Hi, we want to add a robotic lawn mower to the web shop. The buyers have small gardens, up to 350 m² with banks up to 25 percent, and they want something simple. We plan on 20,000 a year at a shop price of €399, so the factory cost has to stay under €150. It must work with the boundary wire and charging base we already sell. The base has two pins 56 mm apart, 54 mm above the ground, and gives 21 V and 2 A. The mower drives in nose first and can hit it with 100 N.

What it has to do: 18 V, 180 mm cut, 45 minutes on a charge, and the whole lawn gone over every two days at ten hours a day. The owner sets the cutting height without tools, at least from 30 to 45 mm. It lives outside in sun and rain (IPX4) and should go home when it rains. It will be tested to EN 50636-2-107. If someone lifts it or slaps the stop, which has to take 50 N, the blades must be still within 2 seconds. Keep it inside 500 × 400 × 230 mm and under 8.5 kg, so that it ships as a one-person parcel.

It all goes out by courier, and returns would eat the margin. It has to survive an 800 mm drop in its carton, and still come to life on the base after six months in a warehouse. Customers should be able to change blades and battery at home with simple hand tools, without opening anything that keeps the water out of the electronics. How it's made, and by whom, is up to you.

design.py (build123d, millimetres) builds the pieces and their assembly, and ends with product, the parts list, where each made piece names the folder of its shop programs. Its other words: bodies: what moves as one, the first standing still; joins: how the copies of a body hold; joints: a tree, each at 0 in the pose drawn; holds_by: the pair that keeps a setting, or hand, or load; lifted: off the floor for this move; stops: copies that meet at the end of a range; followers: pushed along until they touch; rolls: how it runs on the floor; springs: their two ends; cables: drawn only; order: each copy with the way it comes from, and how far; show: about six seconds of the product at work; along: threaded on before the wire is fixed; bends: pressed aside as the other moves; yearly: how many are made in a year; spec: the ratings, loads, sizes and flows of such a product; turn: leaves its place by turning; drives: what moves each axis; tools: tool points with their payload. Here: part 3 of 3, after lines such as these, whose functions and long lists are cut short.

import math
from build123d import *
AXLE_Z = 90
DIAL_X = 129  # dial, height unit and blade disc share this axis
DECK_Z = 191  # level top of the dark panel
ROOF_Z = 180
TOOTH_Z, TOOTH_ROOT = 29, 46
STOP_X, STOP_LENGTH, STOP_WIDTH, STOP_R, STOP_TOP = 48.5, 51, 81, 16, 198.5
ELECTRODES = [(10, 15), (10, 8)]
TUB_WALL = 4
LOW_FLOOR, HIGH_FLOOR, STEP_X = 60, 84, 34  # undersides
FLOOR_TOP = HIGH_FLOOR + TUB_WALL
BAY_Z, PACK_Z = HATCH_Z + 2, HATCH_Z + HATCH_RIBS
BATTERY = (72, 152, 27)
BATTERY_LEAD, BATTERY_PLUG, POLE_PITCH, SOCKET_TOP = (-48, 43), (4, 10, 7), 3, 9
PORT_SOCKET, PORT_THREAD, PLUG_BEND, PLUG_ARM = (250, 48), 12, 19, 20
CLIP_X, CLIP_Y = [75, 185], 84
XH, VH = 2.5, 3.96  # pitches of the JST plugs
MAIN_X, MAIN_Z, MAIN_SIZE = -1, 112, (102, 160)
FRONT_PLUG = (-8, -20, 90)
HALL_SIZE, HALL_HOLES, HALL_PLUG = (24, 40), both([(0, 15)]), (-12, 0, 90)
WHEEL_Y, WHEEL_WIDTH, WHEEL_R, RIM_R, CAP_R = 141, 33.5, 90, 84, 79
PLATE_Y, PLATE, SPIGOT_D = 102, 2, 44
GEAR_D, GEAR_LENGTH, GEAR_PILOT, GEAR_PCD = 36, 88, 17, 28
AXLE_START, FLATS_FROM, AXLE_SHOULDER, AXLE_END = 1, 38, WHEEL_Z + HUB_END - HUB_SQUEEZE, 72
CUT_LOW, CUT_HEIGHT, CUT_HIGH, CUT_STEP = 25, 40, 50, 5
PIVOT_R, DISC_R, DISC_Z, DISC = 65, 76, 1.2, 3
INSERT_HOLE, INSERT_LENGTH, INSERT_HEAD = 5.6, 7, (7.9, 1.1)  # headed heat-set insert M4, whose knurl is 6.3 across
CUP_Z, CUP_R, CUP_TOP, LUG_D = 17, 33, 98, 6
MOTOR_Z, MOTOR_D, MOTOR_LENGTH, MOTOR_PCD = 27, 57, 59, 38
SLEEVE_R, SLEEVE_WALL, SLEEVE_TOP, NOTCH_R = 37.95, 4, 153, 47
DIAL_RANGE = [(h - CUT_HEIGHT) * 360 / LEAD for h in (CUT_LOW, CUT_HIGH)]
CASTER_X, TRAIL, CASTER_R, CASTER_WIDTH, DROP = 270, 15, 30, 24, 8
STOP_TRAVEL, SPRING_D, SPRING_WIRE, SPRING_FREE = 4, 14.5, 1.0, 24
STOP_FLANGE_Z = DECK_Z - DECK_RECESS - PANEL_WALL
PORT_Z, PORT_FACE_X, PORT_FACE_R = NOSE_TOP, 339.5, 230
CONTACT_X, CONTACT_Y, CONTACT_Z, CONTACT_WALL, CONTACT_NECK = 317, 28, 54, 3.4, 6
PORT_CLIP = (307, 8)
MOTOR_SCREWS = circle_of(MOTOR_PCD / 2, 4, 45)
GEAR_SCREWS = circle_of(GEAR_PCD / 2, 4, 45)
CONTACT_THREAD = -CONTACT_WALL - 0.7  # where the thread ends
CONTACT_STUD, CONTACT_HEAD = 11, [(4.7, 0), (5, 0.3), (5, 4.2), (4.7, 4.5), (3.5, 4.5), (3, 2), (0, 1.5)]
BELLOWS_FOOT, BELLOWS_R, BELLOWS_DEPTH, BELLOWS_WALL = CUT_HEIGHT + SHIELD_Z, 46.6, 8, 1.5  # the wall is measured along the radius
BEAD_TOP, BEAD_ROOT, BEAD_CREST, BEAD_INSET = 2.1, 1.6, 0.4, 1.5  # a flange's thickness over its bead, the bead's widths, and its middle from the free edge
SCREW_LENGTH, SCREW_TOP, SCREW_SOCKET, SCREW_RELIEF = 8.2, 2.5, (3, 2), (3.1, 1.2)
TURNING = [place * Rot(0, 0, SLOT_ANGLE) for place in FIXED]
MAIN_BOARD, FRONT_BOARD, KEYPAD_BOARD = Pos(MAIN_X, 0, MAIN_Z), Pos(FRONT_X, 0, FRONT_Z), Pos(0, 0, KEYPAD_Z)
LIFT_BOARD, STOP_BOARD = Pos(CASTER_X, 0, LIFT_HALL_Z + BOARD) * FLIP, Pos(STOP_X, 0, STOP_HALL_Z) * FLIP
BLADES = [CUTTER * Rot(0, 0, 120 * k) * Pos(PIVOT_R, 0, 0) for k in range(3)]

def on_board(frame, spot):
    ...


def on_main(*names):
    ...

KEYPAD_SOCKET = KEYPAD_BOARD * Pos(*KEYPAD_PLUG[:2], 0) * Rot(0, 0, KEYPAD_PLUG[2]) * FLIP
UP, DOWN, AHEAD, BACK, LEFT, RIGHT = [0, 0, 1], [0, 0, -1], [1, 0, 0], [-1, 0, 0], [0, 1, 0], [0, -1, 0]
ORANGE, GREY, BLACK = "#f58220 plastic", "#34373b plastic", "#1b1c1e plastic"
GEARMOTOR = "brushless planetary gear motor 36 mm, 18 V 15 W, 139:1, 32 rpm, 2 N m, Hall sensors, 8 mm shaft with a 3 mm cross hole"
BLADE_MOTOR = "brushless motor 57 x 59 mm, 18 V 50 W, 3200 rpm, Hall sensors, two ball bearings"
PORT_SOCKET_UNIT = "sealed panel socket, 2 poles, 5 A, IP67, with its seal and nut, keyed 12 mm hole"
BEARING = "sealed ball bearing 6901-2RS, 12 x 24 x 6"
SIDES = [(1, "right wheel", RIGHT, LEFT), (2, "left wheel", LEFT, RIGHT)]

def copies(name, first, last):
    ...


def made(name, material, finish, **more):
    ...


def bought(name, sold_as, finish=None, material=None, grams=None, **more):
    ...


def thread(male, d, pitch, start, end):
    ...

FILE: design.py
def put(what, way=None, travel=40):
    return {"put": [what] if isinstance(what, str) else what, **({"from": way, "travel": travel} if way else {})}


def drive_steps(k, out, inward):
    bearings = [[f"Bearing outer ring-{n}", f"Bearing inner ring-{n}"] for n in (2 * k - 1, 2 * k)]
    radial = list(TURNING[k - 1].x_axis.direction)
    return [{"group": f"flange {k}", "steps": [put(f"Motor flange-{k}"), put(bearings[0], inward), put(bearings[1], out), put(f"Socket O-ring-{k}", inward)]},
            {"group": f"drive {k}", "steps": [put([f"Gearmotor-{k}", f"Gearmotor shaft-{k}"]), put(f"Motor plate-{k}", out), put(copies("Gearmotor screw", 4 * k - 3, 4 * k), out), put(f"Axle-{k}", out),
                                              put(f"Drive pin-{k}", radial, 20), put(f"@flange {k}", out, 90), put(f"Circlip-{k}", out, 60), put(f"Axle seal-{k}", out, 60)]},
            put(f"@drive {k}", out, 130), put(copies("Flange screw", 4 * k - 3, 4 * k), out)]


def wheel_steps(k, out):
    return [put(f"Seat washer-{k}", out), put(f"Wheel-{k}", out, 60), put(f"Wheel washer-{k}", out), put(f"Wheel nut-{k}", out), put(f"Wheel cap-{k}", out)]


def plug_top(place, pitch=XH, y=0.0):
    return list((place * Pos(y, 0, 10 if pitch < 3 else 14)).position)


def cable(d, colour, *points):
    """A lead through (point, direction) or (point, direction, body)."""
    return {"d": d, "finish": f"{colour} rubber", "through": [[p[2] if len(p) > 2 else "body", list(p[0]), p[1]] for p in points]}


def over_the_edge(name, pitch, shift):
    """Up behind the main board, and down into its plug."""
    x, y, z = plug_top(on_main(name)[0], pitch, shift)
    return [((x - 19, y, MAIN_Z), UP), ((x - 19, y, z + 4), UP), ((x - 9.5, y, z + 13.5), AHEAD), ((x, y, z + 4), DOWN), ((x, y, z), DOWN)]


def through_clips(name, y, z, pitch=XH, shift=0.0):
    """Back along the tub's right wall, and down into a plug of the main board."""
    end = plug_top(on_main(name)[0], pitch, shift)
    return [((CLIP_X[1], y - CLIP_Y, z), BACK), ((CLIP_X[0] + 15, y - CLIP_Y, z), BACK), ((62, y - CLIP_Y, z + 25), [-0.4, 0, 1]), ((end[0] + 14, (end[1] - CLIP_Y) / 2, end[2] + 20 - shift), [-1, 0.3, 0]), (end, DOWN)]


def from_lid(start, name, z, shift):
    """A loop across the tub and back at the height z, which lets the lid be lifted 150 before it is unplugged."""
    end = plug_top(on_main(name)[0], XH, shift)
    x, way = start[0], math.copysign(1, end[0] - start[0])
    return [(start, DOWN), ((x, start[1] - 16, z), RIGHT), ((x, -55, z), RIGHT), (((x + end[0]) / 2, -70, z), [way, 0, 0]), ((end[0], -55, z), LEFT), ((end[0], end[1] - 16, z), LEFT), (end, DOWN)]


# Rails. 18 V: five-cell pack, 2.5 Ah, from its keyed socket by two wires and a third for its thermistor, through a 10 A fuse and a main switch transistor. The keypad's first key turns that on, and the controller holds it;
# switched off, nothing draws from the pack and all drivers are dead. It is charged with 21 V, 2 A from the nose contacts, through a sealed plug in the tub's floor, a transistor that blocks the way back and a switch, 0.01 ohm each. The blocking transistor's driver is fed from the contacts, so that it draws nothing from the pack.
# 5 V, 1 A: step-down converter, fed from the 18 V rail or straight from the contacts, so that the base revives a flat pack; for the Hall sensors and the buzzer. 3.3 V, 0.3 A: regulator, for the controller, the front board and the keypad.
# Wheel motors (1 A, 2.5 A peak): drivers U7 and U8, each by a 3-core phase lead and a 5-core Hall lead into one plug.
# Blade motor (3 A, 5 A peak): drivers U9 to U11, one for each phase (7.5 A), by a phase lead and a Hall lead, which loop over the sleeve for the 25 mm of travel.
# Blade brake: a rectifier and a 1.5 ohm resistor beside the drivers, on whenever they are off. It takes 6.3 A at first, and stops the disc in 1.7 s.
# Stop button and lift sensor: each a magnet facing a Hall board with two sensors, by four wires. One sensor goes to a window comparator, and the other to the controller; an open wire or a lost magnet reads as a stop.
# Stop switches all drivers off, and lift the blade's, both without the controller; the blade is then braked, and the wheels' gears stop the mower within 50.
# Boundary coils: amplifier on the front board, by a supply lead and a signal lead. Keypad: likewise. Rain electrodes: two wires to an analogue input, behind a capacitor and a resistor.
# Leads between boards join like-numbered pins.
# The rain wires end in crimped sockets that are pushed on the electrodes, and aren't drawn
WIRES = ((-1, "red"), (0, "yellow"), (1, "black"))
SENSOR_WIRES = ((-1.5, "red"), (-0.5, "yellow"), (0.5, "green"), (1.5, "black"))
LEADS = ((-1, "black"), (1, "grey"))
CABLES = [
    *[cable(2.4, colour, *[((BATTERY_LEAD[0], BATTERY_LEAD[1] + POLE_PITCH * k, z), UP) for z in (PACK_Z + BATTERY[2] + BATTERY_PLUG[2], LOW_FLOOR + SOCKET_TOP)], *over_the_edge("battery", VH, k * VH)) for k, colour in WIRES],
    *[cable(3, colour, ((0, side * (PLATE_Y - PLATE - GEAR_LENGTH), AXLE_Z + 4 * k), [0, -side, 0]), ((-10, side * 2.5, AXLE_Z + 4 * k), BACK), ((-44, side * 14 + 3 * k, AXLE_Z + 2 * k), [-1, side * 0.4, 0]),
            *over_the_edge(name, XH, 2 * k * XH)) for side, name in ((-1, "right"), (1, "left")) for k, colour in LEADS],
    *[cable(3, colour, ((DIAL_X - 22.5, side * 1.8, CUT_HEIGHT + MOTOR_Z + MOTOR_LENGTH), UP, "cup"), ((DIAL_X - 24, side * 1.8, SLEEVE_TOP + 3), UP), ((DIAL_X - 38, side * 4, 169), BACK),
            ((70, side * 22, 140), [-0.6, side * 0.4, -0.5]), ((54, side * 26, 146), [-1, 0, 0]), (plug_top(on_main(name)[0], pitch), DOWN))
      for side, name, pitch, colour in ((1, "blade", VH, "black"), (-1, "blade hall", XH, "grey"))],
    *[cable(2.4, colour, *from_lid(plug_top(KEYPAD_SOCKET, XH, 1.5 * k * XH), "keypad", 146 - 1.5 * k * XH, 1.5 * k * XH)) for k, colour in LEADS],
    *[cable(1.2, colour, *from_lid(plug_top(on_board(STOP_BOARD, HALL_PLUG), XH, k * XH), "stop", 153 + k * XH, k * XH)) for k, colour in SENSOR_WIRES],
    *[cable(1.2, "blue", *from_lid([x, y, DECK_Z - 12], "rain", 161 + shift, shift)) for (x, y), shift in zip(ELECTRODES, (XH / 2, -XH / 2))],
    *[cable(2.4, colour, (plug_top(on_board(FRONT_BOARD, FRONT_PLUG), XH, k * XH), UP), ((207, -34, 120 + 1.3 * k), RIGHT), ((202 + 1.3 * k, -72, 104), [-0.4, -1, -0.6]), *through_clips("front", 2, 97 - 1.3 * k, XH, k * XH))
      for k, colour in LEADS],
    *[cable(1.2, colour, (plug_top(on_board(LIFT_BOARD, HALL_PLUG), XH, k * XH), DOWN), ((250, -12, 100 + 1.3 * k), [-0.5, -1, 0]), ((236 + 1.3 * k, -62, 104), [-0.4, -1, 0]), ((212, -83, 98 - 1.3 * k), BACK),
            *through_clips("lift", -2, 97 - 1.3 * k, XH, k * XH)) for k, colour in SENSOR_WIRES],
    *[cable(2.4, colour, ((CONTACT_X - CONTACT_WALL - 2.2, side * CONTACT_Y + 17, CONTACT_Z), LEFT), *way, ((PORT_SOCKET[0] + PLUG_ARM, PORT_SOCKET[1] + side * 1.6, HIGH_FLOOR - PLUG_BEND), BACK))
      for side, colour, way in ((1, "red", [((302, PORT_SOCKET[1] + 3, CONTACT_Z + 2), [-1, 0, 0.3])]),
                                (-1, "black", [((PORT_CLIP[0], PORT_CLIP[1] + y, PORT_Z - 3), LEFT) for y in (-4, 4)] + [((300, 36, PORT_Z - 3), [-0.6, 1, 0])]))],
    *[cable(2.4, colour, ((PORT_SOCKET[0] + y, PORT_SOCKET[1], HIGH_FLOOR + 13), UP), ((244 + y, 32, 112), RIGHT), ((239 + y, -55, 110), RIGHT), ((214, -82 - y, 97), [-1, -0.2, -0.4]), *through_clips("charge", -y, 92, VH, -y))
      for colour, y in (("red", 2), ("black", -2))],
]

product = {
    "name": "Robotic lawn mower, 18 V, 180 mm cut",
    "yearly": 20000,
    "pieces": {
        **made("Tub", "PP-GF30", BLACK), **made("Housing", "ASA", GREY), **made("Cover", "ASA", ORANGE), **made("Top panel", "ASA", GREY), **made("Tub seal", "rubber EPDM", "black rubber"),
        **made("Keypad overlay", "PC", GREY), **made("Rain electrode", "stainless steel 304", "stainless steel"), **made("Stop button", "ASA", "#e0262c plastic"),
        **made("Stop spring", "stainless steel 304", "stainless steel"), **made("Dial", "ASA", "#26282b plastic"), **made("Dial key", "galvanised steel DX51D", "zinc steel"),
        **made("Charging port", "ASA", "#26282b plastic"), **made("Charging contact", "brass C260", "nickel", threads=[thread(True, 4, 0.7, [0, 0, CONTACT_THREAD], [0, 0, -CONTACT_STUD])]),
        **made("Wheel", "PP-GF30", BLACK), **made("Wheel cap", "ASA", ORANGE), **made("Motor flange", "PA6-GF30", BLACK), **made("Motor plate", "galvanised steel DX51D", "zinc steel"),
        **made("Axle", "stainless steel 303", "stainless steel", threads=[thread(True, 8, 1.25, [0, 0, AXLE_SHOULDER + 2.5], [0, 0, AXLE_END])]), **made("Seat washer", "stainless steel 304", "stainless steel"),
        **made("Guide drum", "PA6-GF30", BLACK), **made("Bellows", "rubber EPDM", "black rubber"), **made("Detent", "acetal (POM)", "white plastic", flexible=True),
        **made("Helical sleeve", "acetal (POM)", "white plastic"), **made("Sleeve cap", "acetal (POM)", "white plastic"), **made("Motor cup", "PA6-GF30", BLACK), **made("Blade shield", "PP-GF30", BLACK),
        **made("Disc hub", "aluminium 6061-T6", "aluminium"), **made("Blade disc", "PA6-GF30", BLACK), **made("Blade", "stainless steel 420", "stainless steel"),
        **made("Blade screw", "bolt steel 23MnB4", "zinc steel", threads=[thread(True, 4, 0.7, [0, 0, -DISC_Z - SCREW_RELIEF[1]], [0, 0, -SCREW_LENGTH])]),
        **made("Caster fork", "PA6-GF30", BLACK), **made("Caster wheel", "PA6", BLACK), **made("Caster stem", "stainless steel 304", "stainless steel"), **made("Caster pin", "stainless steel 304", "stainless steel"),
        **made("Battery pad", "foam", "black foam"), **made("Battery hatch", "PP-GF30", BLACK), **made("Hatch gasket", "foam", "black foam"),
        **made("Main board", "FR4", "green"), **made("Front board", "FR4", "green"), **made("Keypad board", "FR4", "green"), **made("Hall board", "FR4", "green"),
        **bought("Gearmotor", GEARMOTOR, "zinc steel", "steel", 408, threads=[thread(False, 3, 0.5, [x, y, -PLATE], [x, y, -PLATE - 7]) for x, y in GEAR_SCREWS]),
        **bought("Gearmotor shaft", GEARMOTOR, "steel", "steel", 12),
        **bought("Blade motor", BLADE_MOTOR, "zinc steel", "steel", 608, threads=[thread(False, 4, 0.7, [x, y, MOTOR_Z], [x, y, MOTOR_Z + 9]) for x, y in MOTOR_SCREWS]),
        **bought("Blade motor shaft", BLADE_MOTOR, "steel", "steel", 42, threads=[thread(False, 5, 0.8, [0, 0, DISC_Z + 0.5], [0, 0, DISC_Z + 11.5])]),
        **bought("Battery", "lithium-ion battery pack 18 V 2.5 Ah, five cells potted in a hard case, with protection board, thermistor and polarised blade plug", "#2a56a8 plastic", "ABS", 570),
        **bought("Battery socket", "snap-in polarised battery socket with three floating contacts, 15 A, leads potted in, seat for an O-ring 17 x 1, keyed 14 mm hole", "black plastic", "PA6", 3),
        **bought("Tower cap", "rubber end cap for a 15 mm rod, 23 long", "black rubber", "rubber EPDM", 1.5),
        **bought("Bearing inner ring", BEARING, "steel", "steel", 3), **bought("Bearing outer ring", BEARING, "steel", "steel", 8),
        **bought("Axle seal", "shaft seal 12 x 25 x 5, NBR", "black rubber", "rubber NBR", 3), **bought("Spindle seal", "shaft seal 10 x 19 x 5, NBR", "black rubber", "rubber NBR", 2),
        **bought("Socket O-ring", "ORING 44x2"), **bought("Bay O-ring", "ORING 17x1"), **bought("Dial O-ring", "ORING 20x2"), **bought("Boss O-ring", "ORING 3x1.5"), **bought("Motor O-ring", "ORING 4x1.5"), **bought("Circlip", "external circlip DIN 471 12 x 1", "blackened steel", "spring steel", 0.5, flexible=True),
        **bought("Caster bush", "flanged plastic bush 8 x 10 x 7.5", "grey plastic", "acetal (POM)", 0.5), **bought("Stem clip", "DIN6799 6"), **bought("Pin clip", "DIN6799 5", "stainless steel"),
        **bought("Lift magnet", "MAGNET 4x2"), **bought("Stop magnet", "MAGNET 8x3"),
        **bought("Disc insert", "headed heat-set insert M4 x 7, knurl 6.3, for a 5.6 hole", "brass", "brass", 1.1, threads=[thread(False, 4, 0.7, [0, 0, INSERT_HEAD[1]], [0, 0, -INSERT_LENGTH])]),
        **bought("Port socket", PORT_SOCKET_UNIT, "black plastic", "PA6", 4, threads=[thread(True, PORT_THREAD, 1, [0, 0, z0], [0, 0, z1]) for z0, z1 in ((-10, -2.5), (TUB_WALL - 0.5, 10))]),
        **bought("Port socket nut", PORT_SOCKET_UNIT, "black plastic", "PA6", 0.3, threads=[thread(False, PORT_THREAD, 1, [0, 0, 0], [0, 0, 3])]),
        **bought("Port plug", "sealed elbow plug, 2 poles, 5 A, IP67, keyed, with coupling ring and leads of 0.75 mm2", "black plastic", "PA6", 6, threads=[thread(False, PORT_THREAD, 1, [0, 0, -3], [0, 0, -10])]),
        **bought("Vent", "snap-in membrane vent with its seal, 10 mm hole", "grey plastic", "PA6", 1),
        **bought("Ring terminal", "tinned crimp ring terminal M4, sealed by an adhesive shrink sleeve", "tin", "copper", 1), **bought("Contact nut", "ISO10511 M4", "stainless steel"),
        **bought("Wheel nut", "ISO7040 M8", "stainless steel"), **bought("Wheel washer", "ISO7089 M8", "stainless steel"), **bought("Hub washer", "ISO7089 M5", "stainless steel"),
        **bought("Hub screw", "ISO7380 M5x10", "stainless steel"), **bought("Disc screw", "ISO7380 M4x8", "stainless steel"), **bought("Motor screw", "ISO7380 M4x16", "stainless steel"),
        **bought("Gearmotor screw", "ISO4762 M3x6"), **bought("Drum screw", "TAPPING 3.5x16"), **bought("Shield screw", "TAPPING 2.9x9.5", "stainless steel"),
        **bought("Drive pin", "slotted spring pin ISO 8752 3 x 16, heavy duty, 6.32 kN", "oiled spring steel", "spring steel", 0.5, flexible=True),
        **{name: {"bought": "TAPPING 3.5x13", "finish": "stainless steel"} for name in ("Lid screw", "Port screw", "Flange screw", "Hatch screw", "Dial screw")},
        **{name: {"bought": "TAPPING 2.9x9.5"} for name in ("Cover screw", "Sleeve screw", "Board screw", "Lid board screw")},
        **bought("Light pipe", "headed press-in light pipe for a 2.5 mm hole, 8 long, clear polycarbonate", "clear", "PC", 0.05),
        **bought("Key switch", "tact switch 6 x 6 x 10", "black plastic", "PA6", 0.4), **bought("Boundary coil", "radial ferrite inductor 10 x 12, 100 mH", "black plastic", "ferrite", 3),
        **{name: {"bought": f"JST {kind} header with its plug", "finish": "white plastic", "material": "PA6", "grams": grams} for name, kind, grams in (
            ("Power plug", "VH 3-way 10 A", 2), ("Charge plug", "VH 2-way 10 A", 1.5), ("Wheel plug", "XH 8-way 3 A", 1.5), ("Keypad plug", "XH 7-way 3 A", 1.3),
            ("Signal plug", "XH 5-way 3 A", 1), ("Sensor plug", "XH 4-way 3 A", 0.8), ("Rain plug", "XH 2-way 3 A", 0.5))},
    },
    "bodies": {
        "body": ["Tub-1"],
        **{name: [*(f"{piece}-{k}" for piece in ("Wheel", "Wheel cap", "Seat washer", "Wheel washer", "Wheel nut", "Axle", "Drive pin", "Circlip", "Gearmotor shaft")), *copies("Bearing inner ring", 2 * k - 1, 2 * k)] for k, name, _, _ in SIDES},
        "dial": ["Dial-1", "Dial key-1", "Dial screw-1", "Helical sleeve-1", "Sleeve cap-1", *copies("Sleeve screw", 1, 2)],
        "cup": ["Motor cup-1", "Blade motor-1", "Spindle seal-1", "Blade shield-1", *copies("Motor screw", 1, 4), *copies("Shield screw", 1, 4), *copies("Motor O-ring", 1, 4)],
        "disc": ["Blade motor shaft-1", "Disc hub-1", "Hub washer-1", "Hub screw-1", "Blade disc-1", *copies("Disc screw", 1, 3), *copies("Disc insert", 1, 3), *copies("Blade screw", 1, 3)],
        **{f"blade {k}": [f"Blade-{k}"] for k in (1, 2, 3)},
        "caster": ["Caster fork-1", "Caster stem-1", "Caster pin-1", "Pin clip-1", "Stem clip-1", "Lift magnet-1"],
        "caster wheel": ["Caster wheel-1"],
        "stop": ["Stop button-1", "Stop magnet-1"],
    },
    # The machine screws have a locking patch, which isn't listed
    "joins": [
        ["Keypad overlay-1", "Housing-1", "glue"], ["Stop magnet-1", "Stop button-1", "glue"], ["Lift magnet-1", "Caster stem-1", "glue"], ["Battery pad-1", "Battery-1", "glue"],
        ["Caster fork-1", "Caster stem-1", "overmould"], ["Spindle seal-1", "Motor cup-1", "press"], ["Vent-1", "Tub-1", "snap"], ["Battery socket-1", "Tub-1", "snap"], ["Tower cap-1", "Tub-1", "press"],
        *[[pipe, "Housing-1", "press"] for pipe in copies("Light pipe", 1, 6)],
        *[[f"Rain electrode-{k}", "Housing-1", "glue"] for k in (1, 2)], *[[f"Caster bush-{k}", "Tub-1", "press"] for k in (1, 2)], *[[f"Disc insert-{k}", "Blade disc-1", "press"] for k in (1, 2, 3)],
        *[[f"Wheel cap-{k}", f"Wheel-{k}", "snap"] for k in (1, 2)], *[[f"Axle seal-{k}", f"Motor flange-{k}", "press"] for k in (1, 2)],
        *[[f"Drive pin-{k}", f"Axle-{k}", "press"] for k in (1, 2)], *[[f"Bearing outer ring-{k}", f"Motor flange-{(k + 1) // 2}", "press"] for k in (1, 2, 3, 4)],
        *[[part, board, "solder"] for board, parts in (
            ("Main board-1", ["Power plug-1", "Power plug-2", "Charge plug-1", "Wheel plug-1", "Wheel plug-2", "Keypad plug-1", "Signal plug-1", "Signal plug-2", "Sensor plug-1", "Sensor plug-2", "Rain plug-1"]),
            ("Front board-1", ["Signal plug-3", *copies("Boundary coil", 1, 2)]), ("Keypad board-1", ["Keypad plug-2", *copies("Key switch", 1, 4)]),
            ("Hall board-1", ["Sensor plug-3"]), ("Hall board-2", ["Sensor plug-4"])) for part in parts],
    ],
    "joints": [
        *[{"name": name, "type": "hinge", "on": "body", "moves": name, "at": [0, out[1] * WHEEL_Y, AXLE_Z], "axis": LEFT} for _, name, out, _ in SIDES],
        {"name": "dial", "type": "hinge", "on": "body", "moves": "dial", "at": [DIAL_X, 0, DECK_Z], "axis": UP, "range": DIAL_RANGE, "holds_by": ["Detent-1", "Helical sleeve-1"]},
        {"name": "height", "type": "slide", "on": "body", "moves": "cup", "at": [DIAL_X, 0, CUT_HEIGHT + CUP_TOP], "axis": UP, "range": [CUT_LOW - CUT_HEIGHT, CUT_HIGH - CUT_HEIGHT]},
        {"name": "disc", "type": "hinge", "on": "cup", "moves": "disc", "at": [DIAL_X, 0, CUT_HEIGHT + MOTOR_Z], "axis": UP},
        *[{"name": f"blade {k + 1}", "type": "hinge", "on": "disc", "moves": f"blade {k + 1}", "at": list(place.position), "axis": UP, "holds_by": "load"} for k, place in enumerate(BLADES)],
        {"name": "caster", "type": "turn-slide", "on": "body", "moves": "caster", "at": [CASTER_X, 0, HIGH_FLOOR], "axis": UP, "range": {"slide": [-DROP, 0], "turn": [-180, 180]}, "holds_by": "load", "lifted": True},
        {"name": "caster wheel", "type": "hinge", "on": "caster", "moves": "caster wheel", "at": [CASTER_X - TRAIL, 0, CASTER_R], "axis": LEFT},
        # The button also rocks when it is hit at an edge, and the controller latches the stop
        {"name": "stop", "type": "slide", "on": "body", "moves": "stop", "at": [STOP_X, 0, STOP_FLANGE_Z], "axis": UP, "range": [-STOP_TRAVEL, 0]},
    ],
    "stops": [{"joint": "dial", "at": at, "between": ["Motor cup-1", "Helical sleeve-1"]} for at in DIAL_RANGE]
    + [{"joint": "stop", "at": -STOP_TRAVEL, "between": ["Stop button-1", "Housing-1"]}, {"joint": "stop", "at": 0, "between": ["Stop button-1", "Top panel-1"]},
       {"joint": "caster.slide", "at": -DROP, "between": ["Stem clip-1", "Caster bush-2"]}, {"joint": "caster.slide", "at": 0, "between": ["Caster fork-1", "Caster bush-1"]}],
    "followers": [{"joint": "height", "between": ["Motor cup-1", "Helical sleeve-1"], "toward": -1}],
    "bends": [["Detent-1", "Helical sleeve-1"]],
    "springs": [{"copy": "Stop spring-1", "from": ["body", [STOP_X, 0, ROOF_Z]], "to": ["stop", [STOP_X, 0, STOP_TOP - 2.5]]},
                {"copy": "Bellows-1", "from": ["body", [DIAL_X, 0, FLOOR_TOP + BEAD_TOP]], "to": ["cup", [DIAL_X, 0, BELLOWS_FOOT]]}],
    "rolls": {"along": AHEAD, "wheels": [["right wheel", "Wheel-1"], ["left wheel", "Wheel-2"], ["caster wheel", "Caster wheel-1"]]},
    "drives": [*[{"joint": name, "by": [f"Gearmotor-{k}", f"Gearmotor shaft-{k}"], "rated": 2, "peak": 4.5, "speed": 192} for k, name, _, _ in SIDES],
               {"joint": "disc", "by": ["Blade motor-1", "Blade motor shaft-1"], "rated": 0.14, "peak": 0.25, "speed": 19200}],
    "tools": [{"on": "Blade disc-1", "at": [DIAL_X, 0, CUT_HEIGHT], "payload_kg": 0}],
    "cables": CABLES,
    "order": [
        put("Tub-1"), put(["Caster bush-1", "Vent-1", "Port socket-1"], DOWN, 20),
        {"group": "battery socket", "steps": [put("Battery socket-1"), put("Bay O-ring-1", UP, 15)]}, put("@battery socket", DOWN, 20), put(["Caster bush-2", "Port socket nut-1"], UP),
        # The fork is moulded over the stem, not pushed on
        {"group": "caster", "steps": [put("Caster stem-1"), put("Caster fork-1", DOWN, 25), put("Caster wheel-1", DOWN, 70), put("Caster pin-1", LEFT, 50), put("Pin clip-1", BACK, 20)]},
        put("@caster", DOWN, 60), put("Stem clip-1", BACK, 20), put("Lift magnet-1", UP, 20), put("Tower cap-1", UP),
        *[step for k, _, out, inward in SIDES for step in drive_steps(k, out, inward)],
        put("Bellows-1", UP, 80), put("Guide drum-1", UP, 60), put("Helical sleeve-1", UP, 70), put("Detent-1", UP, 70), put(copies("Drum screw", 1, 4), UP, 90),
        {"group": "spindle", "steps": [put("Motor cup-1"), put("Spindle seal-1", DOWN, 20), put(copies("Motor O-ring", 1, 4), UP, 100), put(["Blade motor-1", "Blade motor shaft-1"], UP, 110),
                                       put(copies("Motor screw", 1, 4), DOWN)]},
        put("@spindle", UP, 130), put("Sleeve cap-1", UP), put(copies("Sleeve screw", 1, 2), UP),
        put("Blade shield-1", DOWN), put(copies("Shield screw", 1, 4), DOWN), put("Disc hub-1", DOWN), put("Hub washer-1", DOWN), put("Hub screw-1", DOWN),
        {"group": "disc", "steps": [put("Blade disc-1"), put(copies("Disc insert", 1, 3), UP, 15), put(copies("Blade", 1, 3), DOWN, 15), put(copies("Blade screw", 1, 3), DOWN, 20)]},
        put("@disc", DOWN), put(copies("Disc screw", 1, 3), DOWN),
        {"group": "main board", "steps": [put("Main board-1"), put([*copies("Power plug", 1, 2), "Charge plug-1", *copies("Wheel plug", 1, 2), "Keypad plug-1", *copies("Signal plug", 1, 2), *copies("Sensor plug", 1, 2), "Rain plug-1"], UP, 15)]},
        {"group": "front board", "steps": [put("Front board-1"), put(["Signal plug-3", *copies("Boundary coil", 1, 2)], UP, 15)]},
        {"group": "lift sensor", "steps": [put("Hall board-1"), put("Sensor plug-3", DOWN, 15)]},
        put("@main board", UP), put("@front board", UP), put("@lift sensor", UP), put(copies("Board screw", 1, 10), UP), put("Tub seal-1", UP, 70),
        {"group": "keypad", "steps": [put("Keypad board-1"), put(copies("Key switch", 1, 4), UP, 15), put("Keypad plug-2", DOWN, 15)]},
        {"group": "stop sensor", "steps": [put("Hall board-2"), put("Sensor plug-4", DOWN, 15)]},
        {"group": "button", "steps": [put("Stop button-1"), put("Stop magnet-1", DOWN, 15)]},
        {"group": "port", "steps": [put("Charging port-1"), put(copies("Charging contact", 1, 2), AHEAD), put(copies("Ring terminal", 1, 2), BACK, 15), put(copies("Contact nut", 1, 2), BACK, 15)]},
        {"group": "lid", "steps": [
            put("Housing-1"), put(copies("Light pipe", 1, 6), UP, 15), put([*copies("Rain electrode", 1, 2), "Keypad overlay-1", "Dial O-ring-1", *copies("Boss O-ring", 1, 8), "Stop spring-1"], UP), put("@keypad", DOWN, 80), put("@stop sensor", DOWN, 80),
            put(copies("Lid board screw", 1, 4), DOWN), put("@button", UP), put("Cover-1", UP, 100), put("Top panel-1", UP, 60), put(copies("Cover screw", 1, 14), DOWN),
            put("Dial-1", UP), put("Dial key-1", DOWN), put("Dial screw-1", DOWN)]},
        put("@lid", UP, 170), put(copies("Lid screw", 1, 13), DOWN, 100), put("@port", DOWN, 60), put(copies("Port screw", 1, 2), DOWN), put("Port plug-1", DOWN, 20),
        *[step for k, _, out, _ in SIDES for step in wheel_steps(k, out)],
        {"group": "pack", "steps": [put("Battery-1"), put("Battery pad-1", UP, 10)]}, put("@pack", DOWN),
        {"group": "hatch", "steps": [put("Battery hatch-1"), put("Hatch gasket-1", UP, 10)]}, put("@hatch", DOWN), put(copies("Hatch screw", 1, 4), DOWN),
    ],
    "show": [{"move": {"dial": DIAL_RANGE[1]}, "seconds": 0.7}, {"move": {"dial": DIAL_RANGE[0]}, "seconds": 1}, {"move": {"roll": 500, "disc": -2880}, "seconds": 2.2, "steady": True},
             {"move": {"roll": 200, "disc": -4320, "caster.turn": 180}, "seconds": 1.3, "steady": True}, {"move": {"stop": -STOP_TRAVEL}, "seconds": 0.4}, {"move": {"stop": 0, "dial": 0}, "seconds": 0.6}],
    "spec": {"size": [449, 356, 207.5], "grams": 7570, "volts": 18, "watts": 60, "ip": 4, "run_hours": 0.75,
             "loads": [{"joint": name, "newton_metres": 2} for _, name, _, _ in SIDES] + [{"on": "Stop button-1", "newtons": 50, "way": DOWN},
                       {"on": "Charging port-1", "newtons": 100, "way": BACK, "at": [PORT_FACE_X - 2, 0, TOOTH_Z + 3]}]},
}
